Subject: work trolley for heating pipe rails

Hello,

We supply tomato and cucumber growers. They need a self-propelled work trolley with a scissor-lift platform, which runs on the heating pipes between the rows and carries one worker along the crop. We expect to sell 200 a year, at a works cost of EUR 3,500 or less.

The pipes are 51 mm in diameter and 550 mm apart, centre to centre. They fall by up to 1 in 100, and their end bends lie on the concrete path. The trolley must drive out onto the path, and one person must be able to shift it sideways, empty, to the next row. Keep it within 800 mm wide, 2.1 m long and 320 kg.

It carries 150 kg, including a 600 x 400 mm crate. The deck should come down to 650 mm or lower and go up to at least 1.5 m, in steps of no more than 120 mm. Height is changed only a few times a shift. Nothing that is set by hand may need more than 300 N. With a 100 kg worker at full height, it must stand up to 100 N sideways at the guardrail with the pipes 2 degrees out of level. The guardrail itself must withstand 300 N.

On the pipes it should do at least 50 m/min and halt within 1 m of a stop button being pressed, on the platform or on the ground. Our customers have 24 V chargers and we stock spares for 370 W travel motors, so stay with both. It drives for a quarter of an eight-hour shift, in damp air up to 35 °C. If it goes dead, it must be pushed out of the row without tools.

Our builder is a steel fabrication shop with two welders. There is EUR 3,000 for tooling in all.

Kind regards

**Design reasoning**

**What the pipes and the worker ask for**

I take 260 kg for the trolley and 150 kg on it, so 410 kg or 4,020 N rolls on the pipes. Rolling at 3 % and a fall of 1 % need about 160 N of pull. The worker may stand anywhere on the deck, so the lift must also bear its load near one end.

The track sets the width. Wheels with outer flanges end at 336 mm from the middle with their bolts, the covers over them at 350 and the bumpers at 355: 710 mm in all.

**One scissor stage, set by hand**

Two stages of 800 mm arms would reach the height, but with four more arms, and at the top their supports would stand only about 500 mm apart. The chassis is long anyway, so I use one stage with 1,530 mm between end pivots. From 5.8 to 55.4 degrees it rises 1.1 m, and at the top its supports are still 868 mm apart.

A hydraulic cylinder with pump, valves and hoses would do the lifting, but for a few moves a shift it doesn't earn its place in EUR 3,500. Three 1,150 N gas springs balance the empty platform. Over 211 mm of their stroke they give a mean lift of 3 x 1,380 x 0.211 / 1.107 = 789 N, against an estimated 730 to 780 N of weight. The middle spring is oil damped on its way in, so that a platform left unpinned sinks instead of dropping. With 4 kN at 50 mm/s a worker would sink to the next hole at an estimated 0.3 m/s, near the bottom at up to 0.5 m/s. The damper therefore has 8 kN. As its force grows with the square of the speed, that makes about 0.2 m/s, and 0.5 / √2 = 0.35 m/s near the bottom.

**The ladder holds the height**

A pin at the scissor's rollers would have to hold 1,472 / tan 5.8° = 14.5 kN at the lowest setting. The worker needs a ladder anyway, so it is the strut as well. It is hinged to the chassis, and rollers on the platform run in its outer stiles. There the load is about 1,600 N, or 1,800 N along the line from pin to hinge, which leans by up to 27 degrees. One 12 mm pin in a 3 mm stile bears that at 1,800 / (12 x 3) = 50 MPa.

Seven holes 97 mm apart, then five further steps of 100 mm by extending the ladder, put the deck between 570 and 1,672 mm. Pins are doubled. The near ones have no rest position, so they spring into the next hole by themselves.

Because the ladder takes the payload at one end of the platform, a worker at the other end tips it. Channels therefore hold the scissor's rollers from above and below. With 150 kg standing 1.4 m from the lock, each arm end sees 2,060 / 1.53 / 2 = 670 N across the arm. In 40 x 30 x 3 tube that is about 100 MPa where the doubler at the crossing ends, and the gas springs add some 40 MPa. S355 leaves room for shocks.

**One wheel for pipe and path**

The bends lie on the concrete, so an 80 mm tread stands 50 mm above the floor inside a 180 mm flange. The trolley rolls on its flanges over the path and rises only 1 mm onto a pipe. Separate floor wheels would need their own axles. Turned from bar, such a wheel takes 13 kg of steel for a part of about 5 kg. I make it as a sand casting, for which one simple pattern is enough.

**Travel and braking**

The 370 W motor turns at 3,000 rpm. A 12:1 gearbox and a chain from 12 to 13 teeth bring the axle to 231 rpm, or 58 m/min on the tread. Rated torque gives 12.4 x 13/12 / 0.04 = 336 N before chain loss, twice the need. One driven axle is enough.

The axles are 25 mm C45 in bought flange bearings. If two wheels carry everything on an uneven floor, the 20 mm wheel seat sees 2,010 N x 57 mm / 785 mm³ = 146 MPa.

A spring-applied 1 N m brake on the motor gives 13 N m at the axle and 325 N at the pipe, or about 380 N with the drag of gears and chain. A knob on the far wall releases it and stays parked by a quarter turn, so a dead trolley can be pushed.

On the path the flanges would more than double the speed, to 130 m/min. An inductive switch beside the far driven wheel, 7 mm above the pipe, therefore tells the motor board when it may give full speed. Without that signal the board holds the motor to a third. That gives 44 m/min on the path and a stop in about 0.6 x 180 / 80 x (44 / 58)² = 0.8 m. Only about 150 N of pull is left there. A tilt sensor on the same board, past 2 degrees sideways, only lets the trolley drive back.

Even at the rated 20 A or so, driving for two hours takes only some 40 Ah. Two 12 V, 90 Ah batteries in series leave half in hand.

**Getting to the next row**

Fixed castors would foul the pipe bends. Four swivel castors hang on two rockers instead, 55 mm above the floor at rest. A hand lever brings them down through a toggle that passes dead centre by 9 degrees, and lifts the wheels by 17 mm. Each castor then carries 260 x 9.81 / 4 = 640 N and is rated for 150 kg.

**Steel that this shop can build without tools**

At 200 a year, chassis, covers and channels are laser cut and folded from S235 sheet of 1.5 to 4 mm; frames are sawn from stock tube. Both need only welding jigs. To spare the two welders, covers, bumpers, lower channels and bearings are bolted on.

The top rail is one bent 22 x 3 tube in S355. At 300 N a post on its own would see 300 x 869 / 753 = 346 MPa, which S235 can't bear. Deck and landing are 4 mm aluminium. Weldments are powder coated or zinc plated against the damp, and the circuit boards are to be varnished.

Toe boards 100 mm high close three sides of the deck: 3 mm aluminium riveted to the side tubes, and a steel plate welded to the mast's foot. On the fourth side the crate stands through the entrance. A gate that ended at half height would leave 478 mm open there, so it reaches down to 302 mm and has a flat middle bar. Any lower, the open gate would be in the way of a crate that is lifted in.

**Wiring across a moving scissor**

Key switch and both stop buttons lie in series with the contactor's coil and the brake, so a cut cable also stops the trolley. One seven-core cable leaves the chassis beside the lower pivot, follows the arms in clips, crosses at the centre pivot in a short loop, hangs in a loop at the upper pivot and climbs inside the mast to the control head.

**Assembly and service**

The chassis is filled first: wheel lift, axles, motor, chain, electrics and batteries. Then the pinned scissor is bolted on and its lower channels slide over the rollers. The platform follows. Held 15 mm above its stop, it lets the gas springs in at full length; the inner stop posts then shut the rollers in. Guardrail, toe boards, gate and ladder come last. The 26 kg batteries lift out by their handles with the platform locked half way up; at the top, the scissor's lower rollers and their shaft stand over one of them.

**Check against the brief**

- Width 710 of 800 mm and length 1,907 of 2,100 mm over the bumper screws: met.
- Mass: 260 kg is the design figure. Adding up the pieces gives an estimate nearer 295 kg. Both are under 320 kg, but the changes below add to them; to be weighed with these. At 295 kg the loads on axles and castors rise by 9 and 13 %. The castors can bear that, at 724 of 1,470 N each; for the axles see the payload.
- Deck 570 to 1,672 mm (asked: 650 or lower to at least 1,500), in steps of 98 to 105 mm (at most 120): met.
- Payload 150 kg: lock pins, arms and axles hold it at rest by the figures above; to be load tested. Fatigue at the arms' doubler welds and at the sharp shoulders of the axles' wheel seats must be worked out before release. The crate fits between the posts, 413 mm apart, and under the shut gate.
- Platform effort: estimated 140 N, plus 100 N to push it down against the damper; to be tested, with the speed at which it sinks.
- Wheel lever: estimated 265 N of the 300 N allowed, and somewhat more with taller rails; to be worked out again and tested with them.
- Stability: with the worker's weight over the rail, 758 N m holds against about 400 N m, or 420 with the top rail at 1,100 mm. Met by calculation, to be tested. A 300 N pull at full height could tip the trolley; that figure is for the rail's strength only.
- Guardrail at 300 N: not met at the height it must have. As drawn, a post that took it all would see 346 of 355 MPa; at 1,100 mm it would see 300 x 1,093 / 753 = 435 MPa, so posts and sockets must be stronger, and load tested.
- Speed 58 m/min on the pipes, where at least 50 is asked: met.
- Stopping: 0.6 m on the level and 0.7 m down the fall, if the wheels don't slip; to be tested.
- Damp air up to 35 °C: weldments are coated or plated and the boards are to be varnished; to be tested.
- 24 V and 370 W: met. A shift's driving uses at most about 40 of 90 Ah: met by calculation.
- Driving onto the path, shifting to the next row and pushing a dead trolley out: provided for; to be tried, and the pipe switch and tilt sensor tested.
- Works cost and tooling: not costed, so neither EUR 3,500 nor EUR 3,000 is shown to be kept. Both sums, and the two welders' hours for 200 a year, are needed before release. The hand-set lift, stock tube, folded sheet, bought bearings and single pattern serve them.

The trade-offs are mine, but not all can stay. The top rail ends 876 mm above the deck, below the 1,100 mm that EN 280 asks of work platforms. Both rails, the mast and the gate must rise to suit that height, and the gas springs must suit the extra weight. First a stronger post has to be worked out, together with its socket. A 25 x 3 tube would see 300 x 1,093 / 1,022 = 321 MPa, but the side tubes are only 24 mm wide inside. On its castors the trolley may only be moved empty and lowered. The wheel lever must stay locked until the platform is right down, and must hold it there while the castors carry the trolley. The catch that does both has still to be worked out. A sign beside the lever, not in the model yet, must forbid riding; the flanges, 17 mm off the floor, catch a tilt.

The model that follows has neither the higher guardrail nor the lever's lock yet. Both guard against injury, so the trolley can't be released before they are built in and tested.

design.py (build123d, millimetres) builds the pieces and their assembly, and ends with product, the parts list, where each made piece names the folder of its shop programs. Its other words: bodies: what moves as one, the first standing still; joins: how the copies of a body hold; joints: a tree, each at 0 in the pose drawn; stops: copies that meet at the end of a range; loops: pins that close a linkage; couples: gears, screws, belts and cables; followers: pushed along until they touch; rolls: how it runs on the floor; springs: their two ends; cables: drawn only; order: each copy with the way it comes from, and how far; show: about six seconds of the product at work; along: threaded on before the wire is fixed; carries: the load of its use; yearly: how many are made in a year; spec: the ratings, loads, sizes and flows of such a product; drives: what moves each axis; tools: tool points with their payload. Part 1 of 5:

FILE: design.py
"""Greenhouse pipe rail trolley with electric travel and a hand-set scissor platform."""
import math

from build123d import *


def sin(degrees):
    return math.sin(math.radians(degrees))


def cos(degrees):
    return math.cos(math.radians(degrees))


SIDES = (-1, 1)  # near, far
LOW = (Align.CENTER, Align.CENTER, Align.MIN)
HIGH = (Align.CENTER, Align.CENTER, Align.MAX)
CUT = Mode.SUBTRACT
THROUGH = 600
CLEAR = {3: 3.4, 4: 4.5, 5: 5.5, 6: 6.6, 8: 9, 10: 11, 12: 13}  # clearance holes
CLINCH = {4: (5.4, 7.9, 2), 5: (6.4, 8.7, 2), 6: (8.7, 11, 4)}  # self-clinching nuts: shank, body, height
STANDOFF_D = 4.2
LEAD_IN = 0.5  # chamfer of bores and ends that are pushed together
STRETCH = 0.97  # bore of a rubber sleeve over what it grips
PLUG_HEAD, PLUG_DEPTH, PLUG_GRIP = 2, 7, 0.1  # ribbed tube plugs

# ---- Chassis
SHEET = 3
SKIN = 1.5
BOX_X, BOX_Y, BOX_LOW, BOX_TOP = 945, 245, 72, 296  # half length, half width, lower and upper edge
WALL_Y = BOX_Y - SHEET  # inner face
WALL_FLANGE, END_FLANGE = 66, 35
WALL_GUSSET, WINDOW_ZS, WALL_WINDOWS = (44, 50), (95, 172), [(-640, -505), (-380, -200), (-185, -5), (10, 190), (450, 590)]  # behind the shoulders
VENT, VENT_Z, VENT_XS = (90, 9), 277, [*range(-680, 0, 110), 300, 410, 540, 650]  # let out the charging gas
POD_X, POD_Y, POD_CREASE, POD_TOP, POD_T = 920, 350, 180, 218, 2  # the sloped shoulders over the wheels
POD_FLANGE_X, POD_BOLT_Z, POD_BOLT_XS = 880, 195, (-560, 0, 560)
POD_SCREW = (836, 95)
CAP_LEG = 98
BUMPER_T, BUMPER_Z, BUMPER_H, BUMPER_END, BUMPER_BOLT_Y = 4, 95, 54, 858, 130
LID_X, COVER_X, LID_Y, LID_SCREW_Y = 420, 925, 195, 187
LID_SCREW_XS, COVER_SCREW_XS = (-400, -260, 260, 400), (445, 680, 905)
BATTERY_NOTCH = (-180, 193, 189)  # in the walls' flanges, to lift the batteries out: from, to, half width
TRAY_X0, TRAY_X1, TRAY_RIM, TRAY_WINDOW = -400, 208, 40, (110, 260)
TRAY_Z = BOX_LOW + SHEET
RECESS, RECESS_Z, RECESS_T, RECESS_LIP = (110, 300, 70), 220, 2, 24  # high, wide, deep
RECESS_SCREWS = [(z, y) for z in (-38, 38) for y in (-163, 163)]
STOP_Y, KEY_Y, SOCKET_Y, METER_Y = -105, -40, 30, 105  # along the end panel
SWITCH_HOLE, SOCKET_HOLE, METER_HOLE = 22.3, 36.3, 52.3  # 22 mm controls to IEC 60947-5-1
GLAND_AT, GLAND_RISE = (-760, 0), 345  # beside the lower pivot: the cable turns at this height and runs along the pivot to the arm

# ---- Travel: for 51 mm heating pipes at a track of 550
AXLE_X, AXLE_D, SEAT_D = 790, 25, 20
FLANGE_D, FLANGE_W, TREAD_D, WHEEL_W, WHEEL_Y = 180, 22, 80, 65, 325  # the tread runs level onto a pipe that lies on the concrete
FLANGE_RIM = 16  # the flange is coned, to find the pipe: 8 of play a side at its rim
WHEEL_DRAFT, WHEEL_EDGE = 2, 2
AXLE_Z = FLANGE_D / 2
AXLE_END, AXLE_SHOULDER, AXLE_TAP = WHEEL_Y - 6, WHEEL_Y - WHEEL_W, (10, 25)
WHEEL_KEY, AXLE_KEY, MOTOR_KEY = (6, 6, 32, 3.5), (8, 7, 20, 4), (5, 5, 20, 3)  # DIN 6885 A: wide, high, long, sunk
WHEEL_KEY_Y, WHEEL_KEYWAY = 290, (WHEEL_KEY[0] + 0.05, SEAT_D / 2 + 2.9)  # D10 wide, and from the axis
HUB_WASHER = (56, 5)
PIPE_SENSOR, SENSOR_AT, SENSOR_NUT = (30, 60), (690, 275, 57), (36, 5)  # beside the far driven wheel, 7 above the pipe
SENSOR_BRACKET, SENSOR_BRACKET_Z = (44, 52, 6), 88
UNIT_BOLTS, UNIT_FOOT, AXLE_RING, GRUB = 99, 14, (33.7, AXLE_D, 34.1), 5  # UCFL205
CHAIN_PITCH, CHAIN_ROLLER, CHAIN_LINKS, CHAIN_Y = 12.7, 8.51, 34, -170  # ISO 606 08B-1
MOTOR_TEETH, AXLE_TEETH, SPROCKET_T, SPROCKET_L, MOTOR_HUB, AXLE_HUB = 12, 13, 7.2, 28, 34, 37
CHAIN_C = 136.5  # between the sprockets
SPROCKET_MID = CHAIN_Y + (SPROCKET_L - SPROCKET_T) / 2
SHELF_X0, SHELF_X1, SHELF_Z, SHELF_T, SHELF_RIM = 666, 825, 140, 4, 30  # starts beyond the castors' swivel circle
MOTOR_HIGH, MOTOR_FACE, MOTOR_SHAFT_D, MOTOR_FEET = 63, -140, 16, [(x, y) for x in (-38, 38) for y in (15, 75)]
BRAKE_D, BRAKE_ENDS = 84, (280, 316)  # on the motor's tail
MOTOR_Z = SHELF_Z + SHELF_T + MOTOR_HIGH
MOTOR_X = AXLE_X - math.sqrt(CHAIN_C ** 2 - (MOTOR_Z - AXLE_Z) ** 2)
# A knob on the far wall pulls the brake's release lever by a wire, and a quarter turn parks it: a dead trolley is pushed out of its row without tools.
RELEASE_L, RELEASE_TURN, RELEASE_YOKE, RELEASE_PIN = 100, 70, (100, 88, 8), 6  # the lever leans so far toward the mast
PULL_THREAD, PULL_L, PULL_ROD, PULL_KNOB, PULL_COLLAR, PULL_TRAVEL = (12, 1), 25, 6, 28, 6, 15
PULL_X, PULL_Z = MOTOR_X - RELEASE_L * sin(RELEASE_TURN), MOTOR_Z + RELEASE_L * cos(RELEASE_TURN)
GUARD_X0, GUARD_X1, GUARD_Y, GUARD_TOP, GUARD_SCREWS = 682, 800, -194, 255, [(728, -204), (758, -204)]
SUMP_X0, SUMP_X1, SUMP_W, SUMP_LOW, SUMP_LIP = 712, 830, 110, 54, 18  # the guard's lower half; passes over a 51 pipe on the floor

# ---- Wheel lift
CASTOR_H, CASTOR_D, CASTOR_TRAIL, CASTOR_HOLES, CASTOR_Y = 128, 100, 38, (80, 60), 132
ROCKER_XS, ROCKER_Z, ROCKER_REACH = (-688, 404), 135, 140
ROCKER_PLATE, ROCKER_ROOT, ROCKER_ARM_W = (-10, 190, 214, 8), 64, 90  # from, to, half width, thickness
BOSS_D, BOSS_WALL, BOSS_L = 32, 5, 33
BUSH_D, BUSH_OD, BUSH_L, BUSH_FLANGE, BUSH_T = 20, 23, 16.5, 30, 1.5  # ISO 3547
JOURNAL_D = BUSH_D - 0.05  # shafts that are pushed through their bushes have it all along
ROCKER_Y = WALL_Y - BUSH_T - 0.5
ROCKER_SHAFT_Y, END_TAP, END_WASHER = BOX_Y + 0.3, (8, 18), (32, 3)
CRANK_Y, CRANK_T, CRANK_R, TIE_R = 187, 6, 100, 74  # each crank is a fork of two plates, so that its pins are in double shear
LINK_T, LINK_W, TIE_W, LINK_PLAY = 8, 24, 14, 1  # toggle link and tie rod run between these plates
LINK_BUSH, LINK_NOTCH, LINK_NOTCH_R = (14, 12, LINK_T), (22, -26), 21  # ISO 3547; the notch passes the lever's hub and its welds
LEVER_X, LEVER_Z, LEVER_L, LEVER_W = 204, 246, 620, 30
LEVER_AT = 101
LEVER_REST, LEVER_END, PAST_CENTRE = 52, 176, 9  # castors 55 above the floor, clear of the pipes' bends; castors upright, with the trolley lifted by 17
THROW, LEVER_T, LEVER_Y, GRIP = 33, 12, BOX_Y + 3.3, (130, 20)
LEVER_KINK, LEVER_SPLAY = 200, 6  # leans outward, so that the hand clears the guardrail
LEVER_STUB = 12  # the shaft stands out of the lever, for a fillet weld all round on its outer face
HUB_Y, HUB_L, HUB_PIN_D, HUB_PIN_ATS = 146, 64, 8, (8, 28)  # two cross pins share the lever's torque
BOSS_BRACKET = (90, 83, 25)  # wide, high, deep: it stands in the plane of the lever's bush, and leads the toggle's thrust into the far wall and its flange
LEVER_STOP, REST_AT, END_AT = (60, 20, 12), 60, 150
CATCH_AT, CATCH_PIN, CATCH_THREAD, CATCH_TRAVEL = 270, 10, (16, 1.5), 8  # a plunger in the lever snaps under a striker on the wall
STRIKER, STRIKER_MITRE = (8, 16, 12), 60  # proud, wide, high at its middle; the ramp rises at 30 degrees
PIN_D, PIN_HOLE, PIN_HEAD, PIN_END, PIN_CHAMFER = 11.95, 12, (18, 3), 4, 0.8
E_CLIP, CLIP_GROOVE = (18.5, 1.1), (9, 1.15)  # DIN 6799
FORK_W = 2 * (CRANK_T + LINK_PLAY) + LINK_T
FORK_YS, LINK_GRIP = (CRANK_Y + CRANK_T, CRANK_Y + FORK_W), FORK_W + 0.5  # the plates' far faces
RETURN_X, RETURN_Z, RETURN_L, RETURN_FREE, RETURN_D, RETURN_WIRE, RETURN_COILS = -195, 238, 252, 172, 26, 3.5, 36  # EN 10270-1 DH wire; above the castors
EAR_W, EAR_L, EAR_T, EAR_REACH, EAR_HOLE = 17, 34, 6, 8, 6  # where its hooks go
EAR_BACK, TIE_EAR_BACK = 1.3, 0.6  # the holes lie so far beyond the hooks' crowns
LINK_Y = CRANK_Y + FORK_W / 2  # the middle plane of link, tie rod and spring

# ---- Scissor
ARM_L, ARM_H, ARM_W, ARM_WALL, ARM_PAST = 1530, 40, 30, 3, 20
ANGLE = 29.5
PILLOW_H, PILLOW_BOLTS, PILLOW_FOOT, PILLOW_RING, PILLOW_Y = 33.3, 95, 14, (28.2, SEAT_D, 31), 215  # UCP204
PIVOT_X, PIVOT_Z = -805, BOX_TOP + PILLOW_H
HALF = ARM_L / 2
OUTER_Y = 170
SHIM = (28, 20, 2)  # DIN 988, at the centre pivot; picked from 1 to 3 thick to suit the two welded frames
INNER_Y = OUTER_Y - BOSS_L - 2 * BUSH_T - SHIM[2] - 0.2
OUTER_IN, INNER_IN = OUTER_Y - ARM_W / 2, INNER_Y - ARM_W / 2  # the arms' inner faces
SHAFT_D, SHAFT_HOLE, SHAFT_SHOULDER, SHAFT_END, SHAFT_SPACER = 25, 25.2, 196.7, 227.7, (28, 1.2)
ROLLER_SHAFT_D = SHAFT_HOLE - 0.4  # it is pushed through the finished inner frame
DOUBLER_L, DOUBLER_H, DOUBLER_WALL = 360, 20, 2
REST_TUBE, REST_ALONG = (80, 30, 2), -735
BEAM, BEAM_WALL, INNER_TIE_WALL, TIE_ALONG = (40, 30), 4, 3, 680
# The empty platform and half the scissor weigh 730 N, 780 N with the ladder's extension. Three springs of 1150 N, rising by 40 % over their stroke,
# lift 650 N at the bottom, 850 N half way and 650 N at the top: a hand adds or takes 140 N at most.
# The middle one is oil damped on its way in. With no pin home, the deck comes to the next hole at about 0.2 m/s under a worker, near the bottom at 0.35 m/s, and the near pin drops in.
GAS_TOP, GAS_FOOT, GAS_YS = (-445, 72), (-135, -34), (-60, 0, 60)  # along and across the arms
GAS_L, GAS_STROKE, GAS_TUBE, GAS_BODY, GAS_ROD, GAS_NECK, GAS_EYE = 560, 225, 28, 250, 14, 20, 14
DAMPED_TUBE, EYE_D, EYE_HOLE = 40, 24, 12.1
LUG_REACH, LUG_RISE, LUG_R, LUG_HOLE, LUG_T, LUG_GAP = 32, 7, 13, 12.2, 5, GAS_EYE + 1
LUG_ROOT, LUG_FINGER, LUG_PLAY = 42, 20, 0.2  # each lug is forked round its beam
GAS_GRIP = LUG_GAP + 2 * LUG_T + 0.5
CHEEK_T, CHEEK_FOOT = 5, (-523, -340)
CENTRE_GRIP, CENTRE_HEAD = 2 * (BOSS_L + 2 * BUSH_T) + SHIM[2] + 0.5, (32, 4)
CHANNEL_X, CHANNEL_END, CHANNEL_H, CHANNEL_W, CHANNEL_T = 15, 808, 67, 35, 4
DRAIN_XS, DRAIN = (92, 453), (36, 7, 22)
TRACK_ROLLER, TRACK_Y, TRACK_EDGE, TRACK_BORE = (58, 28), 198.5, 3, 34  # the scissor's rollers, from this y outward, with 2 of play to each channel's web
BALL_RACE, RACE_RINGS, RACE_Y, RACE_GRIP = (42, SEAT_D, 12), (27, 27.5), TRACK_Y + 4, 0.1  # bearing 6004-2RS, pressed into the roller
ROLLER_SHIM = (26, 20, 2)  # DIN 988, behind the upper rollers; picked from none to 4 thick, so that the welded platform keeps that play at its narrowest
ROLLER_SHAFT_END = RACE_Y + BALL_RACE[2] + 1
POST_D, POST_WALL, POST_Y, INNER_POST_X, OUTER_POST_X = 16, 3.5, 213.5, 26, 790
CLIP_ALONG, CLIP_OFF, CLIP_HIGH, CROSSING_Y = (100, 300, 560), 11.5, 4.7, 92  # the cable passes the centre pivot at this y

# ---- Platform; heights from the deck
DECK_X0, DECK_X1, PLATFORM_END, DECK_Y, DECK_T = -880, 445, 820, 232.5, 4
FRAME_H, FRAME_W, FRAME_WALL, CROSS_WALL = 50, 30, 3, 2
RAIL_Y = DECK_Y - FRAME_W / 2
FRAME_LOW = -DECK_T - FRAME_H
CROSS_XS = (DECK_X0 + FRAME_W / 2, -710, -380, 0, DECK_X1 - FRAME_W / 2)
DECK_OVER = PILLOW_H - FRAME_LOW  # above the upper pivot
DECK_Z, LOWEST_DECK = PIVOT_Z + ARM_L * sin(ANGLE) + DECK_OVER, 570
TAIL, TAIL_WALL, TAIL_END, LANDING_END, UPPER_CHANNEL_END = 25, 2, 742, 720, 750  # the lower tubes beyond the deck
TAIL_TOP = FRAME_LOW + TAIL
LANDING_XS = (DECK_X1 + 20, LANDING_END - TAIL / 2)
RIVET_D, RIVET_HOLE, DECK_RIVET_XS, LANDING_RIVET_XS = 4.8, 5, (-640, -400, -160, 120, 288, 360), (480, 690)
SIDE_SCREW_XS, SIDE_SCREW_Z = (-858, -830), -37  # close two tapped holes for accessories, and carry nothing
TOE_H, TOE_T, TOE_LOW, TOE_END = 100, 3, -25, 325  # the toe boards end at the gate's posts
TOE_RIVET_XS, TOE_RIVET_Z = (-800, -520, -240, 20, 250), -15
FRAME_BUFFER_X, FRAME_BUFFER_HOLE = -95, 12
TOP_RAIL, MID_RAIL, GATE_TUBE = (22, 3, 65), (18, 2, 55), (20, 2, 65)  # diameter, wall, bend radius
TOP_RAIL_Z, MID_RAIL_Z, POST_X, KNEE_Z, STAY_X, STAY_Z = 865, 443, 313, 219, 70, 22
# Posts and stays, welded up with their feet in a jig, fit closely in the side tubes, stand on the upper channels, and are drilled for their pins in place.
SOCKET_PLAYS, RAIL_PIN_D, RAIL_PIN_Z, FRAME_CAP_T = (0.25, 0.5), 6, FRAME_LOW + FRAME_H / 2, 2
MAST_X, MAST, MAST_WALL, MAST_TOP, NECK_L, NECK_LEAN = -787, 35, 2, 925, 75, 35
MAST_FRONT, MAST_BACK = MAST_X + MAST / 2, MAST_X - MAST / 2
FOOT_X1, FOOT_Y, FOOT_T, FOOT_BOLTS = -695, 80, 8, [(x, y) for x in CROSS_XS[:2] for y in (-60, 60)]
MAST_CABLE_HOLE, DECK_HOLE, MAST_GLAND, MAST_DRAIN, GUSSET, GUSSET_T = 26, 40, (-784, 7.5), (-795, -8), (60, 110), 5
MAST_SLEEVE, PILLOW_SLEEVE, SLEEVE_WALL = 13, 15, 2  # keep the bolts from crushing the frame's tubes
HEAD, HEAD_SHIFT, HEAD_LIP, FACE_T = (152, 200, 40), 12, 18, 2
GASKET_T, GASKET_GAP, GASKET_END = 3, 2, 6  # closed-cell EPDM under the face plate: free, squeezed, and its width at the ends
HEAD_PLATE = (-30, 66, 90, 4)  # from, to, half width, thickness
FACE_SCREWS = [(x, y) for x in (-62, 62) for y in (-90, 90)]
HEAD_STOP, HEAD_KNOB, HEAD_TOGGLE, HEAD_STOP_HOLE, KNOB_SCREW_Z = (36, -55), (36, 55), (36, 0), 16.2, 13
PANEL_BOARD, PANEL_BOARD_X, PANEL_BOARD_Z, BOARD_T = (38, 130), -52, 20, 1.6
PANEL_HOLES = [(x, y) for x in (-14.5, 14.5) for y in (-60, 60)]
WINDOW_X, WINDOW, LENS = -64, (8, 70), (16, 80, 2)
TOOLBOX, TOOLBOX_Z, TOOLBOX_T = (172, 250, 96), 754, 2
BOX_BEARER, BOX_BEARER_Y, BOX_BEARER_Z = (20, 20, 2), 123, 830
TOOLBOX_RIVETS = [(-108, BOX_BEARER_Z), (108, BOX_BEARER_Z), (0, 778)]
HOLDER_D, HOLDER_WALL, HOLDER_X, HOLDER_Z0 = 20, 1.5, -824, 126  # the tube behind the mast
CLASP, CLASP_Z0, CLASP_Z1, HOOK_D, HOOK_BEND = (40, 25, 2.5), 748, 855, 10, 15
HINGE_X, HINGE_Y, HINGE_TUBE, HINGE_Z0, HINGE_Z1 = 300, -188.5, (22, 4.8), 481, 693
GATE_W, GATE_Z0, GATE_Z1, GATE_TAB, GATE_TAB_Z = 360, 312, 1044, (34, 56, 4), 738  # a crate that is lifted in passes under the open gate
GATE_BAR, GATE_BAR_Z = (40, 5), 640
GATE_SLOT, GATE_SLOT_AT = (34, 11), 12
GATE_LIP = (26, 28)  # long, high: bent from the tab's end, it passes 4 outside the far post
GATE_OFF = (HINGE_TUBE[0] + GATE_TUBE[0]) / 2
GATE_SPRING, HINGE_LUG_T, HINGE_PIN_D = (17, 3, 64), 5, 12  # the spring's mean diameter, wire and length: 3.6 N at the shut gate's edge
HINGE_LUG_ZS = (HINGE_Z0 - HINGE_LUG_T, HINGE_Z1 + GATE_SPRING[2] + 1)
HINGE_GRIP = HINGE_LUG_ZS[1] + HINGE_LUG_T - HINGE_LUG_ZS[0] + 0.5
GATE_HOOK_X, GATE_HOOK_T, GATE_HOOK_W = HINGE_X - GATE_OFF - GATE_W, 3, 8  # turned in by hand, it holds the gate open for loading
PEDAL_AT, PEDAL, PEDAL_SCREW_X = (-722, -140), (90, 80, 24), (-20, 36)
LEAD_HOLE, LEAD_AT = 8, (-7, 18)  # the foot switch's way into the mast
CRATE, CRATE_X = (600, 400, 210), 235

# ---- Ladder and height lock; along the stiles from the hinge
LADDER_X, LADDER_Z, ROD_D, ROD_HOLE, ROD_JOURNAL, ROD_Y = 884, 340, 16, 16.3, 12, DECK_Y + 0.3
SPACER_D, SPACER_WALL, SPACER_PLAY = 20, 1.5, 0.5  # centre the ladder on its rod
BRACKET_X0, BRACKET_X1, BRACKET_T, BRACKET_FOOT, BRACKET_BOLTS = 812, 910, 4, 37, [(830, 208), (895, 208)]
BRACKET_SLOT, BRACKET_SLOT_AT, BRACKET_SLOT_TURN = (34, 7), (852, 34), 48
STILE, STILE_WALL, STILE_Y, STILE_U = (40, 20), 2, 177, (-18, 870)  # the inner section
FLY, FLY_Y, FLY_OFF, FLY_U = (60, 30), 195.5, -10.5, (SPACER_D / 2, 878)  # the outer section
RUNG, RUNG_WALL, RUNG_US, RUNG_XS = (20, 30), 2, (40, 275, 510), (12, -33)  # none above 510, to leave the way in free; inner and outer pass 25 apart
PAD, PAD_U = (24, 8), 45  # bolted behind the outer stile's foot, it slides on the inner stile
LOCK_X, LOCK_Z, LOCK_PLATE_T, LOCK_STEPS, LOCK_PIN = 798, -60, 6, 7, 12
NOSE_D, NOSE_L, NOSE_THREAD, ROLLER = 28, 33, (20, 1.5), (53, 22)
ROLLER_BORE = NOSE_D + 0.3
NOSE_GROOVE = (26.6, 29.3, 1.6)  # diameter, start, width, for a DIN 471 circlip
# The near lock plunger and the near latch have no rest position: let go, they spring into the next hole, and each alone bears 1800 N.
# The far ones, which double them, can be parked: every height is set from the near side, with one hand on a knob and one on the platform.
# Each plunger shows a band on its stem until its pin is home.
LATCH_U, LATCH_Y, LATCH_PITCH, LATCH_STEPS, LATCH_TRAVEL, LATCH_BAR = 845, 213, 100, 6, 8, (40, 12)
BUFFER, BUFFER_Y = (24, 40), 15.5  # bolted across each outer stile: the lowered platform's rollers rest on it, and can't run out
PIN_PLAY = 1  # of the plungers in the stiles' holes
EXTENSION = LATCH_PITCH * (LATCH_STEPS - 1)
GUIDE_T, GUIDE_US = 5, (70, LATCH_U - LATCH_BAR[0] / 2 - EXTENSION - 13)
LOCK_U, LOWEST_U = (math.sqrt((LADDER_X - LOCK_X) ** 2 + (z + LOCK_Z - LADDER_Z) ** 2 - FLY_OFF ** 2) for z in (DECK_Z, LOWEST_DECK))  # the first and last hole
LOCK_PITCH, BUFFER_U = (LOCK_U - LOWEST_U) / (LOCK_STEPS - 1), LOWEST_U - (ROLLER[0] + BUFFER[0]) / 2
LADDER_LEAN = math.degrees(math.atan2(LADDER_X - LOCK_X, DECK_Z + LOCK_Z - LADDER_Z) + math.atan2(FLY_OFF, LOCK_U))

# ---- Electrics
BATTERY, BATTERY_XS, POLE, POLE_Z = (175, 353, 190), (-81, 94), (58, 145), 168  # EN 50342 case L5
CLAMP_D, CLAMP_H = 30, 16
STRAP_XS, STRAP, STRAP_ROD, BATTERY_STOP = (-172, 185), (36, 16), 215, (300, 25, 3)
CONTROLLER_AT, MOTOR_BOARD, MOTOR_BOARD_Z = (-308, 55), (110, 150), 12
MOTOR_HOLES = [(x, y) for x in (-50, 50) for y in (-70, 0, 70)]
POWER_XS, POWER_Y, PLUG_XS = (-36, -12, 12, 36), -62, (-31, -6, 8, 22, 36, -18)  # studs: plus, motor, motor, minus; plugs: platform, control supply, meter, coil, brake, pipe sensor
PANEL_PLUG_YS = (7.5, -14, -40, 30, 45)  # chassis, foot switch, stop, direction, speed
HOOD, HOOD_LIP, HOOD_SLOT = (126, 190, 62), 18, (96, 14, 54)  # the slots: wide, from, to
HOOD_SCREWS = [(x, y) for x in (-72, 72) for y in (-70, 70)]
CONTACTOR_AT, FUSE_AT, FIXING = (-344, -145), (-235, -145), 32

# ---- What follows from these
LOWEST = math.degrees(math.asin((LOWEST_DECK - DECK_OVER - PIVOT_Z) / ARM_L))
HIGHEST = math.degrees(math.acos((INNER_POST_X + POST_D / 2 + TRACK_ROLLER[0] / 2 - PIVOT_X) / ARM_L))
TOP_LOCK_Z = LADDER_Z - LOCK_Z + math.sqrt((LOCK_U + EXTENSION) ** 2 + FLY_OFF ** 2 - (LADDER_X - LOCK_X) ** 2)  # the deck with the ladder latched right out
TOP_LOCK = math.degrees(math.asin((TOP_LOCK_Z - DECK_OVER - PIVOT_Z) / ARM_L))
GUSSET_XS = (PIVOT_X, INNER_POST_X + 17, OUTER_POST_X - 17)
GATE_BACK = -math.degrees(math.asin((RAIL_Y + HINGE_Y - (TOP_RAIL[0] + GATE_TUBE[0]) / 2) / (GATE_OFF + GATE_W)))  # where the open gate meets the top rail
ROLLER_X, TOP_Z = PIVOT_X + ARM_L * cos(ANGLE), DECK_Z - DECK_OVER
KNUCKLE = Vector(ROCKER_XS[1] - LEVER_X, ROCKER_Z + CRANK_R - LEVER_Z)  # from the lever's shaft, with the lever latched and the rockers level
THROW_END = math.degrees(math.atan2(KNUCKLE.Y, KNUCKLE.X)) - PAST_CENTRE
LINK_L, THROW_ANGLE = (KNUCKLE - Vector(THROW, 0).rotate(Axis.Z, THROW_END)).length, THROW_END + LEVER_END - LEVER_AT
TOGGLE = Vector(LEVER_X - ROCKER_XS[1], LEVER_Z - ROCKER_Z) + Vector(THROW, 0).rotate(Axis.Z, THROW_ANGLE)
ROCKER_UP = math.degrees(math.atan2(-TOGGLE.X, TOGGLE.Y) - math.acos((TOGGLE.length ** 2 + CRANK_R ** 2 - LINK_L ** 2) / (2 * TOGGLE.length * CRANK_R)))
TIE_X, TIE_Z = ROCKER_XS[0] - TIE_R * sin(ROCKER_UP), ROCKER_Z + TIE_R * cos(ROCKER_UP)
RELEASE_SWING = math.degrees(math.asin(PULL_TRAVEL / RELEASE_L))


# ======== Sketches that several pieces use

def circles(d, spots, plane=Plane.XY):
    with BuildSketch(plane) as sketch:
        with Locations(*spots):
            Circle(d / 2)
    return sketch.sketch


def window(x0, x1, y0, y1, plane=Plane.XY, r=0):
    with BuildSketch(plane) as sketch:
        with Locations(((x0 + x1) / 2, (y0 + y1) / 2)):
            Rectangle(abs(x1 - x0), abs(y1 - y0))
        if r:
            fillet(sketch.vertices(), r)
    return sketch.sketch


def outline(corners, r=0, plane=Plane.XY):
    """A polygon, given counter-clockwise, with all corners rounded."""
    with BuildSketch(plane) as sketch:
        Polygon(*corners, align=None)
        if r:
            fillet(sketch.vertices(), r)
    return sketch.sketch


def folded(line, t, plane=Plane.XY):
    """Section of a sheet that lies to the left of a line; the inner bend radius is one thickness."""
    line = [Vector(*p) for p in line]
    ways = [(b - a).normalized() for a, b in zip(line, line[1:])]
    pairs = list(zip(ways[:1] + ways, ways + ways[-1:]))
    other = [p + Vector(-(a + b).Y, (a + b).X) * (t / (1 + a.dot(b))) for p, (a, b) in zip(line, pairs)]
    with BuildSketch(plane) as sketch:
        Polygon(*line, *other[::-1], align=None)
        for p, q, (a, b) in list(zip(line, other, pairs))[1:-1]:
            outer, inner = (p, q) if a.cross(b).Z > 0 else (q, p)
            fillet(sketch.vertices().sort_by_distance(inner)[0], t)
            fillet(sketch.vertices().sort_by_distance(outer)[0], 2 * t)
    return sketch.sketch


def hollow(w, h, wall, plane=Plane.XY):
    """Rectangular tube to EN 10305-5."""
    with BuildSketch(plane) as sketch:
        RectangleRounded(w, h, 1.5 * wall)
        RectangleRounded(w - 2 * wall, h - 2 * wall, 0.5 * wall, mode=CUT)
    return sketch.sketch


def ring(outside, inside, plane=Plane.XY):
    with BuildSketch(plane) as sketch:
        Circle(outside / 2)
        Circle(inside / 2, mode=CUT)
    return sketch.sketch


def hexagon(flats, plane=Plane.XY):
    with BuildSketch(plane) as sketch:
        RegularPolygon(flats / 2, 6, major_radius=False)
    return sketch.sketch


def slots(length, width, spots, plane=Plane.XY, turn=0):
    with BuildSketch(plane) as sketch:
        with Locations(*spots):
            SlotOverall(length, width, rotation=turn)
    return sketch.sketch


def half_section(corners):
    """Radius and height of a round piece, from its axis back to its axis."""
    return outline(corners, plane=Plane.XZ)


def blank_with_holes(sketch, t, *holes):
    """A flat piece; each kind of hole is a diameter and its places."""
    with BuildPart() as plate:
        extrude(sketch, amount=t)
        for d, spots in holes:
            extrude(circles(d, spots), amount=t, mode=CUT)
    return plate.part


def pan(size, t, lip=0):
    """A box folded from one blank; the two walls across Y end in a lip, outward if positive."""
    x, y, h = size[0] / 2, size[1] / 2, size[2]
    wall = [(y, 0), (y, h - t), (y + lip, h - t)] if lip > 0 else [(y, 0), (y, h), (y + lip, h)] if lip else [(y, 0), (y, h)]
    with BuildPart() as box:
        extrude(folded([(-u, v) for u, v in wall[::-1]] + wall, t, Plane.YZ), amount=x - 2 * t, both=True)
        extrude(folded([(-x, h), (-x, 0), (x, 0), (x, h)], t, Plane.XZ), amount=y - 2 * t, both=True)
        for s in SIDES:  # the end walls reach round the corners
            extrude(window(-y, y, 2 * t + 1, h, Plane.YZ.offset(s * (x - t / 2))), amount=t / 2, both=True)
    return box.part


def bent(corners, d, wall, radius):
    with BuildPart() as tube:
        with BuildLine() as path:
            FilletPolyline(*corners, radius=radius)
        for edge in path.edges():
            start = Plane(origin=edge @ 0, x_dir=(edge % 0).cross(Vector(0, 1, 0) if abs((edge % 0).Y) < 0.5 else Vector(1, 0, 0)), z_dir=edge % 0)
            section = ring(d, d - 2 * wall, start) if wall else circles(d, [(0, 0)], start)
            if edge.geom_type == GeomType.LINE:
                extrude(section, amount=edge.length, dir=edge % 0)
            else:
                sweep(section, path=edge)
    return tube.part


# ======== Chassis

def make_near_wall():
    """Outer face on y = 0."""
    lids = [*LID_SCREW_XS, *(s * x for s in SIDES for x in COVER_SCREW_XS)]
    top = Plane.XY.offset(BOX_TOP)
    with BuildPart() as wall:
        extrude(folded([(WALL_FLANGE, BOX_TOP), (0, BOX_TOP), (0, BOX_LOW)], SHEET, Plane.YZ), amount=BOX_X - SHEET, both=True)
        extrude(slots(2 * (AXLE_Z - BOX_LOW) + AXLE_D + 3, AXLE_D + 3, [(s * AXLE_X, BOX_LOW) for s in SIDES], Plane.XZ, 90), amount=-SHEET, mode=CUT)  # the axles go in from below
        for d, spots in ((CLEAR[12], [(s * AXLE_X + k * UNIT_BOLTS / 2, AXLE_Z) for s in SIDES for k in SIDES]),
                         (BUSH_D + 0.2, [(x, ROCKER_Z) for x in ROCKER_XS]),
                         (BOSS_D + 0.2, [(LEVER_X, LEVER_Z)]),  # pilots the lever's boss, and lets the reamer through
                         (CLEAR[6], [(x, POD_BOLT_Z) for x in POD_BOLT_XS])):
            extrude(circles(d, spots, Plane.XZ), amount=-SHEET, mode=CUT)
        for d, spots in ((CLEAR[10], [(PIVOT_X + k * PILLOW_BOLTS / 2, PILLOW_Y) for k in SIDES]),
                         (CLEAR[8], [(INNER_POST_X, POST_Y), (OUTER_POST_X, POST_Y), *BRACKET_BOLTS]),
                         (CLINCH[5][0], [(x, LID_SCREW_Y) for x in lids])):
            extrude(circles(d, [(x, BOX_Y - y) for x, y in spots], top), amount=-SHEET, mode=CUT)
        extrude(window(*BATTERY_NOTCH[:2], BOX_Y - BATTERY_NOTCH[2], 2 * WALL_FLANGE, top, 5), amount=-SHEET, mode=CUT)
        for x0, x1 in WALL_WINDOWS:
            extrude(window(x0, x1, *WINDOW_ZS, Plane.XZ, 15), amount=-SHEET, mode=CUT)
    return wall.part


def make_far_wall():
    with BuildPart() as wall:
        add(make_near_wall().mirror(Plane.XZ))
        extrude(slots(*VENT, [(x, VENT_Z) for x in VENT_XS], Plane.XZ), amount=SHEET, mode=CUT)
        extrude(circles(CLEAR[PULL_THREAD[0]], [(PULL_X, PULL_Z)], Plane.XZ), amount=SHEET, mode=CUT)
    return wall.part


def make_wall_gusset():
    """Under a wall's flange, where the scissor bears on it; the inner corner is at the origin."""
    w, h = WALL_GUSSET
    return blank_with_holes(outline([(0, -5), (0, -h), (6, -h), (w, -6), (w, 0), (5, 0)]), SHEET)


def make_end_plate():
    """Outer face on x = 0."""
    gap = BOX_Y - WALL_FLANGE - 0.5
    with BuildPart() as plate:
        with BuildSketch(Plane.YZ) as face:
            add(window(-BOX_Y, BOX_Y, BOX_LOW, BOX_TOP))
            fillet(face.vertices().group_by(Axis.Y)[-1], 2 * SHEET)
            add(window(-gap - SHEET, gap + SHEET, BOX_TOP - 3 * SHEET, BOX_TOP), mode=CUT)  # bend reliefs
        extrude(amount=SHEET)
        extrude(folded([(END_FLANGE, BOX_TOP), (0, BOX_TOP), (0, BOX_LOW)], SHEET, Plane.XZ), amount=gap, both=True)
        extrude(circles(CLEAR[8], [(s * BUMPER_BOLT_Y, BUMPER_Z) for s in SIDES], Plane.YZ), amount=SHEET, mode=CUT)
    return plate.part


def make_panel_plate():
    high, wide = RECESS[0] / 2 - RECESS_T, RECESS[1] / 2 - RECESS_T
    with BuildPart() as plate:
        add(make_end_plate())
        extrude(window(-wide, wide, RECESS_Z - high, RECESS_Z + high, Plane.YZ, 5), amount=SHEET, mode=CUT)
        extrude(circles(CLEAR[5], [(y, RECESS_Z + z) for z, y in RECESS_SCREWS], Plane.YZ), amount=SHEET, mode=CUT)
    return plate.part


def make_recess():
    with BuildPart() as box:
        add(pan(RECESS, RECESS_T, RECESS_LIP))
        extrude(circles(CLINCH[5][0], RECESS_SCREWS), amount=RECESS[2], mode=CUT)
        for d, y in ((SWITCH_HOLE, STOP_Y), (SWITCH_HOLE, KEY_Y), (SOCKET_HOLE, SOCKET_Y), (METER_HOLE, METER_Y)):
            extrude(circles(d, [(0, y)]), amount=RECESS_T, mode=CUT)
    return box.part


def make_shoulder():
    line = [(POD_Y, BOX_LOW), (POD_Y, POD_CREASE), (BOX_Y, POD_TOP + 1), (BOX_Y, POD_BOLT_Z - 13)]
    with BuildPart() as shoulder:
        extrude(folded(line, POD_T, Plane.YZ), amount=POD_X, both=True)
        slope = Plane(origin=(0, *line[2]), x_dir=(1, 0, 0), z_dir=(0, line[1][0] - line[2][0], line[1][1] - line[2][1])).offset(4 * POD_T)
        for s in SIDES:  # the inner flange stops short of the caps
            extrude(window(s * POD_FLANGE_X, s * POD_X, -50, 50, slope), amount=-20, mode=CUT)
            extrude(window(s * POD_FLANGE_X, s * POD_X, BOX_Y, BOX_Y + POD_T), amount=POD_TOP, mode=CUT)
        extrude(circles(CLINCH[6][0], [(x, POD_BOLT_Z) for x in POD_BOLT_XS], Plane.XZ.offset(-BOX_Y)), amount=-POD_T, mode=CUT)
        extrude(circles(CLEAR[6], [(s * POD_SCREW[0], POD_SCREW[1]) for s in SIDES], Plane.XZ), amount=-THROUGH, mode=CUT)
    return shoulder.part


def make_left_cap():
    """Closes the end of a shoulder and carries it."""
    y, drop = POD_Y - POD_T, POD_T + 0.5
    top = POD_CREASE - drop + (POD_TOP + 1 - POD_CREASE) * 3 * SHEET / (POD_Y - BOX_Y)
    with BuildPart() as cap:
        extrude(folded([(POD_X, BOX_Y), (POD_X, y), (POD_X - CAP_LEG, y)], SHEET, Plane.XY.offset(BOX_LOW)), amount=POD_CREASE - drop - BOX_LOW)
        corners = [(BOX_Y, BOX_LOW), (POD_Y - 3 * SHEET, BOX_LOW), (POD_Y - 3 * SHEET, top), (BOX_Y, POD_TOP + 1 - drop)]
        extrude(outline(corners, plane=Plane.YZ.offset(POD_X)), amount=-SHEET)
        extrude(circles(CLINCH[6][0], [POD_SCREW], Plane.XZ), amount=-THROUGH, mode=CUT)
    return cap.part


def make_right_cap():
    with BuildPart() as cap:
        add(make_left_cap().mirror(Plane.XZ))
    return cap.part


def make_bumper():
    y, x = POD_Y + BUMPER_T + 1, BOX_X + BUMPER_T
    half = [(x, BOX_Y + 4), (POD_X + BUMPER_T + 4, y), (BUMPER_END, y)]
    with BuildPart() as bumper:
        extrude(folded([(u, -v) for u, v in half[::-1]] + half, BUMPER_T), amount=BUMPER_H / 2, both=True)
        extrude(circles(CLEAR[8], [(s * BUMPER_BOLT_Y, 0) for s in SIDES], Plane.YZ.offset(x)), amount=-BUMPER_T, mode=CUT)
    return bumper.part


def make_lid():
    return blank_with_holes(window(-LID_X, LID_X, -LID_Y, LID_Y, r=3), SKIN, (CLEAR[5], [(x, s * LID_SCREW_Y) for x in LID_SCREW_XS for s in SIDES]))


def make_motor_cover():
    return blank_with_holes(window(LID_X + 2, COVER_X, -LID_Y, LID_Y, r=3), SKIN, (CLEAR[5], [(x, s * LID_SCREW_Y) for x in COVER_SCREW_XS for s in SIDES]))


def make_panel_cover():
    with BuildPart() as cover:
        add(make_motor_cover().mirror(Plane.YZ))
        extrude(circles(16.3, [GLAND_AT]), amount=SKIN, mode=CUT)
    return cover.part


def shifted(spots, x, y):
    return [(x + u, y + v) for u, v in spots]


DEVICE_SCREWS = [(x + s * FIXING, y) for x, y in (CONTACTOR_AT, FUSE_AT) for s in SIDES]
TRAY_SCREWS = DEVICE_SCREWS + shifted(HOOD_SCREWS, *CONTROLLER_AT)


def make_tray():
    with BuildPart() as tray:
        extrude(folded([(TRAY_X0, TRAY_RIM), (TRAY_X0, 0), (TRAY_X1, 0), (TRAY_X1, TRAY_RIM)], SHEET, Plane.XZ), amount=WALL_Y, both=True)
        for d, spots in ((CLEAR[6], [(x, 0) for x in STRAP_XS]),
                         (CLINCH[5][0], TRAY_SCREWS),
                         (STANDOFF_D, shifted(MOTOR_HOLES, *CONTROLLER_AT)),
                         (20, [(x, s * 205) for x in BATTERY_XS for s in SIDES])):  # the last ones drain
            extrude(circles(d, spots), amount=SHEET, mode=CUT)
        w, h = TRAY_WINDOW
        for x in BATTERY_XS:
            extrude(window(x - w / 2, x + w / 2, -h / 2, h / 2, r=20), amount=SHEET, mode=CUT)
    return tray.part


def make_battery_stop():
    return blank_with_holes(window(-BATTERY_STOP[0] / 2, BATTERY_STOP[0] / 2, 0, BATTERY_STOP[1]), BATTERY_STOP[2])


def make_battery_strap():
    w, h = STRAP[0] / 2, STRAP[1]
    with BuildPart() as strap:
        extrude(folded([(-w, h), (-w, 0), (w, 0), (w, h)], 2, Plane.YZ.offset(STRAP_XS[0] - 12)), amount=STRAP_XS[1] - STRAP_XS[0] + 24)
        extrude(circles(CLEAR[6], [(x, 0) for x in STRAP_XS]), amount=h, mode=CUT)
    return strap.part


def make_hood():
    """Stands upside down over the motor board, on lips along its long sides; its corners are welded against drip."""
    with BuildPart() as hood:
        add(pan((HOOD[1], HOOD[0], HOOD[2]), SKIN, HOOD_LIP))
        extrude(circles(CLEAR[5], [(y, x) for x, y in HOOD_SCREWS]), amount=HOOD[2], mode=CUT)
        extrude(window(-HOOD_SLOT[0] / 2, HOOD_SLOT[0] / 2, *HOOD_SLOT[1:], Plane.YZ, 6), amount=THROUGH, both=True, mode=CUT)  # for cables and air
    return hood.part


# ======== Travel

def make_rail_wheel():
    """The flange rolls on concrete, the tread on the pipe."""
    flange, tread, edge = FLANGE_D / 2, TREAD_D / 2, WHEEL_EDGE
    with BuildPart() as wheel:
        revolve(half_section([(SEAT_D / 2 + 1, 0), (flange - edge, 0), (flange, edge), (flange, FLANGE_RIM - edge), (flange - edge, FLANGE_RIM), (tread + edge, FLANGE_W),
                              (tread, FLANGE_W + edge), (tread, WHEEL_W - edge), (tread - edge, WHEEL_W), (SEAT_D / 2 + 0.5, WHEEL_W), (SEAT_D / 2, WHEEL_W - 0.5), (SEAT_D / 2, 1)]), Axis.Z)
        extrude(window(0, WHEEL_KEYWAY[1], -WHEEL_KEYWAY[0] / 2, WHEEL_KEYWAY[0] / 2), amount=WHEEL_W, mode=CUT)
    return wheel.part


def stepped_shaft(d, seat, shoulder, end, tap=None):
    """Along Z, with a seat and a chamfer at each end."""
    half = [(d / 2, shoulder - 0.5), (d / 2 - 0.5, shoulder), (seat / 2, shoulder)] if d - seat > 1 else [(d / 2, shoulder), (seat / 2, shoulder)]
    half += [(seat / 2, end - 1), (seat / 2 - 1, end), (0, end)]
    with BuildPart() as shaft:
        revolve(half_section([(r, -z) for r, z in half[::-1]] + half), Axis.Z)
        for s in SIDES if tap else ():
            revolve(tapped_end(s * end, -s, *tap), Axis.Z, mode=CUT)
    return shaft.part


def plain_shaft(d, end, tap=None, edge=1):
    """Along Z, with a chamfer at each end."""
    with BuildPart() as shaft:
        Cylinder(d / 2, 2 * end)
        chamfer(shaft.edges().filter_by(GeomType.CIRCLE), edge)
        for s in SIDES if tap else ():
            revolve(tapped_end(s * end, -s, *tap), Axis.Z, mode=CUT)
    return shaft.part


def tapped_end(z, way, d, depth):
    """A blind tapped hole with its drilled run-out."""
    core = {8: 6.8, 10: 8.5}[d] / 2
    return half_section([(r, z + way * h) for r, h in [(0, 0), (d / 2, 0), (d / 2, depth), (core, depth), (core, depth + 5), (0, depth + 5 + 0.6 * core)]])


def keyseat(key, d, z):
    return slots(key[2], key[0], [(0, z)], Plane.YZ.offset(d / 2 - key[3]), 90)


def make_idle_axle():
    with BuildPart() as axle:
        add(stepped_shaft(AXLE_D, SEAT_D, AXLE_SHOULDER, AXLE_END, AXLE_TAP))
        for s in SIDES:
            extrude(keyseat(WHEEL_KEY, SEAT_D, s * WHEEL_KEY_Y), amount=10, mode=CUT)
    return axle.part


def make_drive_axle():
    with BuildPart() as axle:
        add(make_idle_axle())
        extrude(keyseat(AXLE_KEY, AXLE_D, SPROCKET_MID), amount=10, mode=CUT)
    return axle.part


def make_hub_washer():
    return blank_with_holes(ring(HUB_WASHER[0], CLEAR[10]), HUB_WASHER[1])


def make_sensor_bracket():
    """Stands out level from the far wall, over the pipe."""
    x, y, t = SENSOR_BRACKET
    return blank_with_holes(window(-x / 2, x / 2, 0, y), t, (PIPE_SENSOR[0] + 0.5, [(0, SENSOR_AT[1] - BOX_Y)]))


def make_motor_shelf():
    with BuildPart() as shelf:
        extrude(folded([(SHELF_X0, 0), (SHELF_X1, 0), (SHELF_X1, SHELF_RIM)], SHELF_T, Plane.XZ), amount=WALL_Y, both=True)
        extrude(window(MOTOR_X - 4, AXLE_X + 16, CHAIN_Y - 16, CHAIN_Y + 16, r=5), amount=SHELF_T, mode=CUT)  # the chain passes
        extrude(slots(19, CLEAR[8], shifted(MOTOR_FEET, MOTOR_X, MOTOR_FACE)), amount=SHELF_T, mode=CUT)  # to tension it
        extrude(circles(CLEAR[5], GUARD_SCREWS), amount=SHELF_T, mode=CUT)
    return shelf.part


def make_chain_guard():
    top = GUARD_TOP - SHELF_Z - SHELF_T
    with BuildPart() as guard:
        extrude(folded([(GUARD_Y - 34, 0), (GUARD_Y, 0), (GUARD_Y, top), (MOTOR_FACE - 6, top)], SKIN, Plane.YZ.offset(GUARD_X0)), amount=GUARD_X1 - GUARD_X0)
        extrude(circles(CLINCH[5][0], GUARD_SCREWS), amount=SKIN, mode=CUT)
    return guard.part


SUMP = ((SUMP_X0 + SUMP_X1) / 2, GUARD_Y + SUMP_W / 2)  # its middle


def make_chain_sump():
    """Closes the chain in from below, and hangs on the guard's screws by one lip."""
    x, y, h = (SUMP_X1 - SUMP_X0) / 2, SUMP_W / 2, SHELF_Z - SUMP_LOW
    with BuildPart() as sump:
        add(pan((2 * x, 2 * y, h), SKIN, SUMP_LIP))
        extrude(window(2 * SKIN - x, x - 2 * SKIN, 0, y + SUMP_LIP, Plane.XY.offset(h)), amount=-3 * SKIN, mode=CUT)
        extrude(window(AXLE_X - 20 - SUMP[0], x - 2 * SKIN, 0, -y - SUMP_LIP, Plane.XY.offset(h)), amount=-3 * SKIN, mode=CUT)
        extrude(slots(2 * (SHELF_Z - AXLE_Z) + AXLE_D + 6, AXLE_D + 6, [(AXLE_X - SUMP[0], h)], Plane.XZ, 90), amount=THROUGH, both=True, mode=CUT)
        extrude(circles(CLEAR[5], shifted(GUARD_SCREWS, -SUMP[0], -SUMP[1])), amount=h, mode=CUT)
        extrude(circles(8, [(0, 0)]), amount=SKIN, mode=CUT)  # drain
    return sump.part


# ======== Wheel lift

def make_boss():
    with BuildPart() as boss:
        extrude(ring(BOSS_D, BUSH_OD), amount=BOSS_L / 2, both=True)
        chamfer(boss.edges().filter_by(GeomType.CIRCLE).group_by(SortBy.RADIUS)[0], LEAD_IN)
    return boss.part


def make_boss_bracket():
    """Half a pan. Its cut edge, on y = 0, is welded under the far wall's flange, and its three rims to the wall."""
    wide, high, deep = BOSS_BRACKET
    with BuildPart() as bracket:
        add(pan((wide, 2 * high, deep), SHEET))
        split(bisect_by=Plane.XZ, keep=Keep.BOTTOM)
        extrude(outline([(0, deep - 5), (5, deep), (0, deep)], plane=Plane.YZ), amount=wide, both=True, mode=CUT)  # clears the wall's bend
        extrude(circles(BOSS_D + 0.2, [(0, BOX_TOP - SHEET - LEVER_Z)]), amount=SHEET, mode=CUT)
    return bracket.part


def bush_seat(z, way, depth):
    """A reamed bore with its lead-in."""
    r = BUSH_OD / 2
    return half_section([(u, z + way * h) for u, h in [(0, 0), (r + LEAD_IN, 0), (r, LEAD_IN), (r, depth), (0, depth)]])


def make_rocker_tube():
    with BuildPart() as tube:
        extrude(ring(BOSS_D, BOSS_D - 2 * BOSS_WALL), amount=ROCKER_Y, both=True)
        for s in SIDES:
            revolve(bush_seat(s * ROCKER_Y, -s, BUSH_L + 2), Axis.Z, mode=CUT)
    return tube.part


CASTOR_BOLTS = [(ROCKER_REACH + i * CASTOR_HOLES[0] / 2, s * CASTOR_Y + j * CASTOR_HOLES[1] / 2) for s in SIDES for i in SIDES for j in SIDES]


def make_rocker_plate():
    x0, x1, y, t = ROCKER_PLATE
    inner, outer = (CASTOR_Y + s * ROCKER_ARM_W / 2 for s in SIDES)
    half = [(30, inner - 20), (50, inner), (x1, inner), (x1, outer), (ROCKER_ROOT + 26, outer), (ROCKER_ROOT + 6, y), (x0, y)]
    with BuildPart() as plate:
        extrude(outline([(u, -v) for u, v in half[::-1]] + half, 6), amount=t)
        extrude(circles(8, CASTOR_BOLTS), amount=t, mode=CUT)
    return plate.part


def make_rocker_crank():
    """One plate of a fork; it sits astride the rocker tube and stands on its plate."""
    with BuildPart() as crank:
        with BuildSketch():
            Polygon((0, -BOSS_D / 2), (60, -BOSS_D / 2), (60, -6), (LINK_W / 2, CRANK_R), (-LINK_W / 2, CRANK_R), (-LINK_W / 2, 0), (0, 0), align=None)
            with Locations((0, CRANK_R)):
                Circle(LINK_W / 2)
            Circle(BOSS_D / 2, mode=CUT)
            add(window(-BOSS_D, 10, -BOSS_D, 0), mode=CUT)
        extrude(amount=CRANK_T)
        extrude(circles(PIN_HOLE, [(0, CRANK_R), (0, TIE_R)]), amount=CRANK_T, mode=CUT)
    return crank.part


def make_rocker_shaft():
    return plain_shaft(JOURNAL_D, ROCKER_SHAFT_Y, END_TAP)


def make_end_washer():
    return blank_with_holes(ring(END_WASHER[0], CLEAR[8]), END_WASHER[1])

def make_tie_rod():
    span, ear, hook = ROCKER_XS[1] - ROCKER_XS[0], RETURN_X - TIE_X, RETURN_Z - TIE_Z
    with BuildPart() as rod:
        extrude(window(0, span, -TIE_W / 2, TIE_W / 2), amount=LINK_T)
        extrude(circles(LINK_W, [(0, 0), (span, 0)]), amount=LINK_T)
        extrude(window(ear + 5, ear + 25, 0, hook + EAR_W / 2, r=2), amount=LINK_T)
        extrude(slots(30, EAR_W, [(ear + 15 - EAR_REACH, hook)]), amount=LINK_T)  # for the return spring
        extrude(circles(LINK_BUSH[0], [(0, 0), (span, 0)]), amount=LINK_T, mode=CUT)
        extrude(circles(EAR_HOLE, [(ear + TIE_EAR_BACK, hook)]), amount=LINK_T, mode=CUT)
    return rod.part


def make_spring_anchor():
    """Stands out level from the wall; the spring's hook is at the origin."""
    ear, wall, clear = EAR_T / 2, WALL_Y - LINK_Y, RETURN_D / 2 + 3
    corners = [(-EAR_L, ear), (-6, ear), (-6, clear), (25, wall - 8), (25, wall), (-45, wall), (-45, wall - 8)]
    return blank_with_holes(outline(corners), EAR_T)


def make_spring_ear():
    return blank_with_holes(window(-EAR_L, EAR_REACH, -EAR_W / 2, EAR_W / 2, r=3), EAR_T, (EAR_HOLE, [(-EAR_BACK, 0)]))


def make_return_spring():
    with BuildPart() as spring:
        extrude(ring(RETURN_D, RETURN_D - 2 * RETURN_WIRE), amount=RETURN_L)
    return spring.part


def make_toggle_link():
    return blank_with_holes(slots(LINK_L + LINK_W, LINK_W, [(LINK_L / 2, 0)]), LINK_T, (LINK_BUSH[0], [(0, 0), (LINK_L, 0)]), (2 * LINK_NOTCH_R, [LINK_NOTCH]))


def make_lever_crank():
    with BuildPart() as crank:
        with BuildSketch():
            SlotCenterPoint((THROW / 2, 0), (THROW, 0), LINK_W)
            Circle(BOSS_D / 2 + 6)
        extrude(amount=CRANK_T)
        extrude(circles(BOSS_D, [(0, 0)]), amount=CRANK_T, mode=CUT)
        extrude(circles(PIN_HOLE, [(THROW, 0)]), amount=CRANK_T, mode=CUT)
    return crank.part


def make_crank_hub():
    with BuildPart() as hub:
        extrude(ring(BOSS_D, BUSH_D), amount=HUB_L)
        extrude(circles(HUB_PIN_D, [(0, at) for at in HUB_PIN_ATS], Plane.YZ), amount=BOSS_D, both=True, mode=CUT)
    return hub.part


LEVER_SHAFT = (-WALL_Y + 2, LEVER_Y + LEVER_T + LEVER_STUB)  # its ends


def make_lever_shaft():
    end = (LEVER_SHAFT[1] - LEVER_SHAFT[0]) / 2
    with BuildPart() as shaft:
        add(plain_shaft(JOURNAL_D, end))
        extrude(circles(HUB_PIN_D, [(0, HUB_Y + at - sum(LEVER_SHAFT) / 2) for at in HUB_PIN_ATS], Plane.YZ), amount=BOSS_D, both=True, mode=CUT)
    return shaft.part


SPLAY = Pos(-LEVER_KINK, 0) * Rot(0, -LEVER_SPLAY, 0) * Pos(LEVER_KINK, 0)  # the lever beyond its kink


def make_lever():
    w, neck, slant = LEVER_W / 2, LEVER_L - GRIP[0], LEVER_L - LEVER_KINK
    half = [(0, w), (-neck + 35, w), (-neck + 10, GRIP[1] / 2), (-LEVER_L - 5, GRIP[1] / 2)]
    line = [(-LEVER_KINK - slant * cos(LEVER_SPLAY), -slant * sin(LEVER_SPLAY)), (-LEVER_KINK, 0), (2 * BUSH_D, 0)]
    with BuildPart() as lever:
        with BuildSketch():
            Polygon(*half, *[(x, -y) for x, y in half[::-1]], align=None)
            Circle(BUSH_D)
            Circle(BUSH_D / 2 + 0.1, mode=CUT)
        extrude(amount=THROUGH, both=True)
        extrude(folded(line, LEVER_T, Plane.XZ), amount=2 * BUSH_D, both=True, mode=Mode.INTERSECT)
        extrude(circles(CATCH_THREAD[0], [(-CATCH_AT, 0)], Plane(SPLAY)), amount=LEVER_T, mode=CUT)
    return lever.part


def make_striker():
    """Its +X face lies on the wall."""
    proud, wide, high = STRIKER
    with BuildPart() as striker:
        Box(proud, wide, 2 * high, align=LOW)
        split(bisect_by=Plane((0, 0, high), z_dir=(sin(STRIKER_MITRE), 0, -cos(STRIKER_MITRE))))
    return striker.part


def make_lever_stop():
    return blank_with_holes(slots(*LEVER_STOP[:2], [(0, 0)]), LEVER_STOP[2])


def grooved_pin(grip):
    """Head on z = 0, shank toward -Z, with a groove for an E-clip."""
    r, groove, end = PIN_D / 2, CLIP_GROOVE[0] / 2, -grip - CLIP_GROOVE[1] - PIN_END
    with BuildPart() as pin:
        revolve(half_section([(0, end), (r - PIN_CHAMFER, end), (r, end + PIN_CHAMFER), (r, end + PIN_END), (groove, end + PIN_END), (groove, -grip), (r, -grip), (r, 0),
                              (PIN_HEAD[0] / 2, 0), (PIN_HEAD[0] / 2, PIN_HEAD[1]), (0, PIN_HEAD[1])]), Axis.Z)
    return pin.part


def make_link_pin():
    return grooved_pin(LINK_GRIP)


def make_gas_spring_pin():
    return grooved_pin(GAS_GRIP)


# ======== Scissor; along X from the centre pivot

def make_arm():
    with BuildPart() as arm:
        extrude(hollow(ARM_W, ARM_H, ARM_WALL, Plane.YZ), amount=HALF + ARM_PAST, both=True)
        extrude(circles(BOSS_D, [(0, 0)], Plane.XZ), amount=ARM_W, both=True, mode=CUT)
        extrude(circles(SHAFT_HOLE, [(-HALF, 0), (HALF, 0)], Plane.XZ), amount=ARM_W, both=True, mode=CUT)
    return arm.part


def make_cable_arm():
    with BuildPart() as arm:
        add(make_arm())
        extrude(circles(3, [(-x, 0) for x in CLIP_ALONG], Plane.XZ), amount=ARM_W, mode=CUT)
    return arm.part


def make_doubler():
    with BuildPart() as tube:
        extrude(hollow(ARM_W, DOUBLER_H, DOUBLER_WALL, Plane.YZ), amount=DOUBLER_L, both=True)
        for s in SIDES:
            split(bisect_by=Plane((s * DOUBLER_L / 2, 0, 0), z_dir=(-s, 0, -1)))
    return tube.part


def make_end_shaft():
    return stepped_shaft(SHAFT_D, SEAT_D, SHAFT_SHOULDER, SHAFT_END)


def make_roller_shaft():
    return stepped_shaft(ROLLER_SHAFT_D, SEAT_D, RACE_Y, ROLLER_SHAFT_END)


def make_top_shaft():
    return stepped_shaft(SHAFT_D, SEAT_D, RACE_Y - ROLLER_SHIM[2], ROLLER_SHAFT_END)


def cross_tube(w, h, wall, half):
    """Along Y; w along X, h along Z."""
    with BuildPart() as tube:
        extrude(hollow(w, h, wall, Plane.XZ), amount=half, both=True)
    return tube.part


def make_shaft_spacer():
    with BuildPart() as spacer:
        extrude(ring(SHAFT_SPACER[0], SHAFT_SPACER[0] - 2 * SHAFT_SPACER[1]), amount=RACE_Y - INNER_Y - ARM_W / 2 - 0.3)
    return spacer.part


def make_inner_tie():
    return cross_tube(*BEAM, INNER_TIE_WALL, INNER_IN)


def make_rest_tube():
    return cross_tube(*REST_TUBE, OUTER_Y + ARM_W / 2)


def make_lower_beam():
    with BuildPart() as beam:
        add(cross_tube(*BEAM, BEAM_WALL, OUTER_IN))
        extrude(circles(3, [(0, CROSSING_Y - CLIP_OFF)]), amount=BEAM[1], mode=CUT)
    return beam.part


def make_upper_beam():
    return cross_tube(*BEAM, BEAM_WALL, INNER_IN - CHEEK_T)


UPPER_BEAM_X, UPPER_BEAM_Z = GAS_TOP[0] - LUG_REACH - BEAM[0] / 2, GAS_TOP[1] - LUG_RISE
LOWER_BEAM_X, LOWER_BEAM_Z = GAS_FOOT[0] + LUG_REACH + BEAM[0] / 2, GAS_FOOT[1] + LUG_RISE


def make_cheek():
    x0, x1, top = *CHEEK_FOOT, UPPER_BEAM_Z + BEAM[1] / 2 + 6
    with BuildPart() as cheek:
        extrude(outline([(x0, -4), (x1, -4), (x1, 12), (UPPER_BEAM_X + 30, top), (x0, top)], 4), amount=CHEEK_T)
        extrude(outline([(UPPER_BEAM_X + 7, 22), (x1 - 45, 22), (UPPER_BEAM_X + 57, 42), (UPPER_BEAM_X + 7, 38)], 4), amount=CHEEK_T, mode=CUT)
        extrude(circles(8, [(UPPER_BEAM_X, UPPER_BEAM_Z)]), amount=CHEEK_T, mode=CUT)  # vents the beam
    return cheek.part


def make_spring_lug():
    low, high, tip, notch = LUG_RISE - LUG_ROOT / 2, LUG_RISE + LUG_ROOT / 2, LUG_REACH + LUG_FINGER, (BEAM[1] + LUG_PLAY) / 2
    with BuildPart() as lug:
        with BuildSketch():
            Circle(LUG_R)
            Polygon((0, -LUG_R), (LUG_REACH, low), (tip, low), (tip, high), (LUG_REACH - 4, high), (0, LUG_R), align=None)
            add(window(LUG_REACH, tip, LUG_RISE - notch, LUG_RISE + notch), mode=CUT)
            Circle(LUG_HOLE / 2, mode=CUT)
        extrude(amount=LUG_T / 2, both=True)
    return lug.part
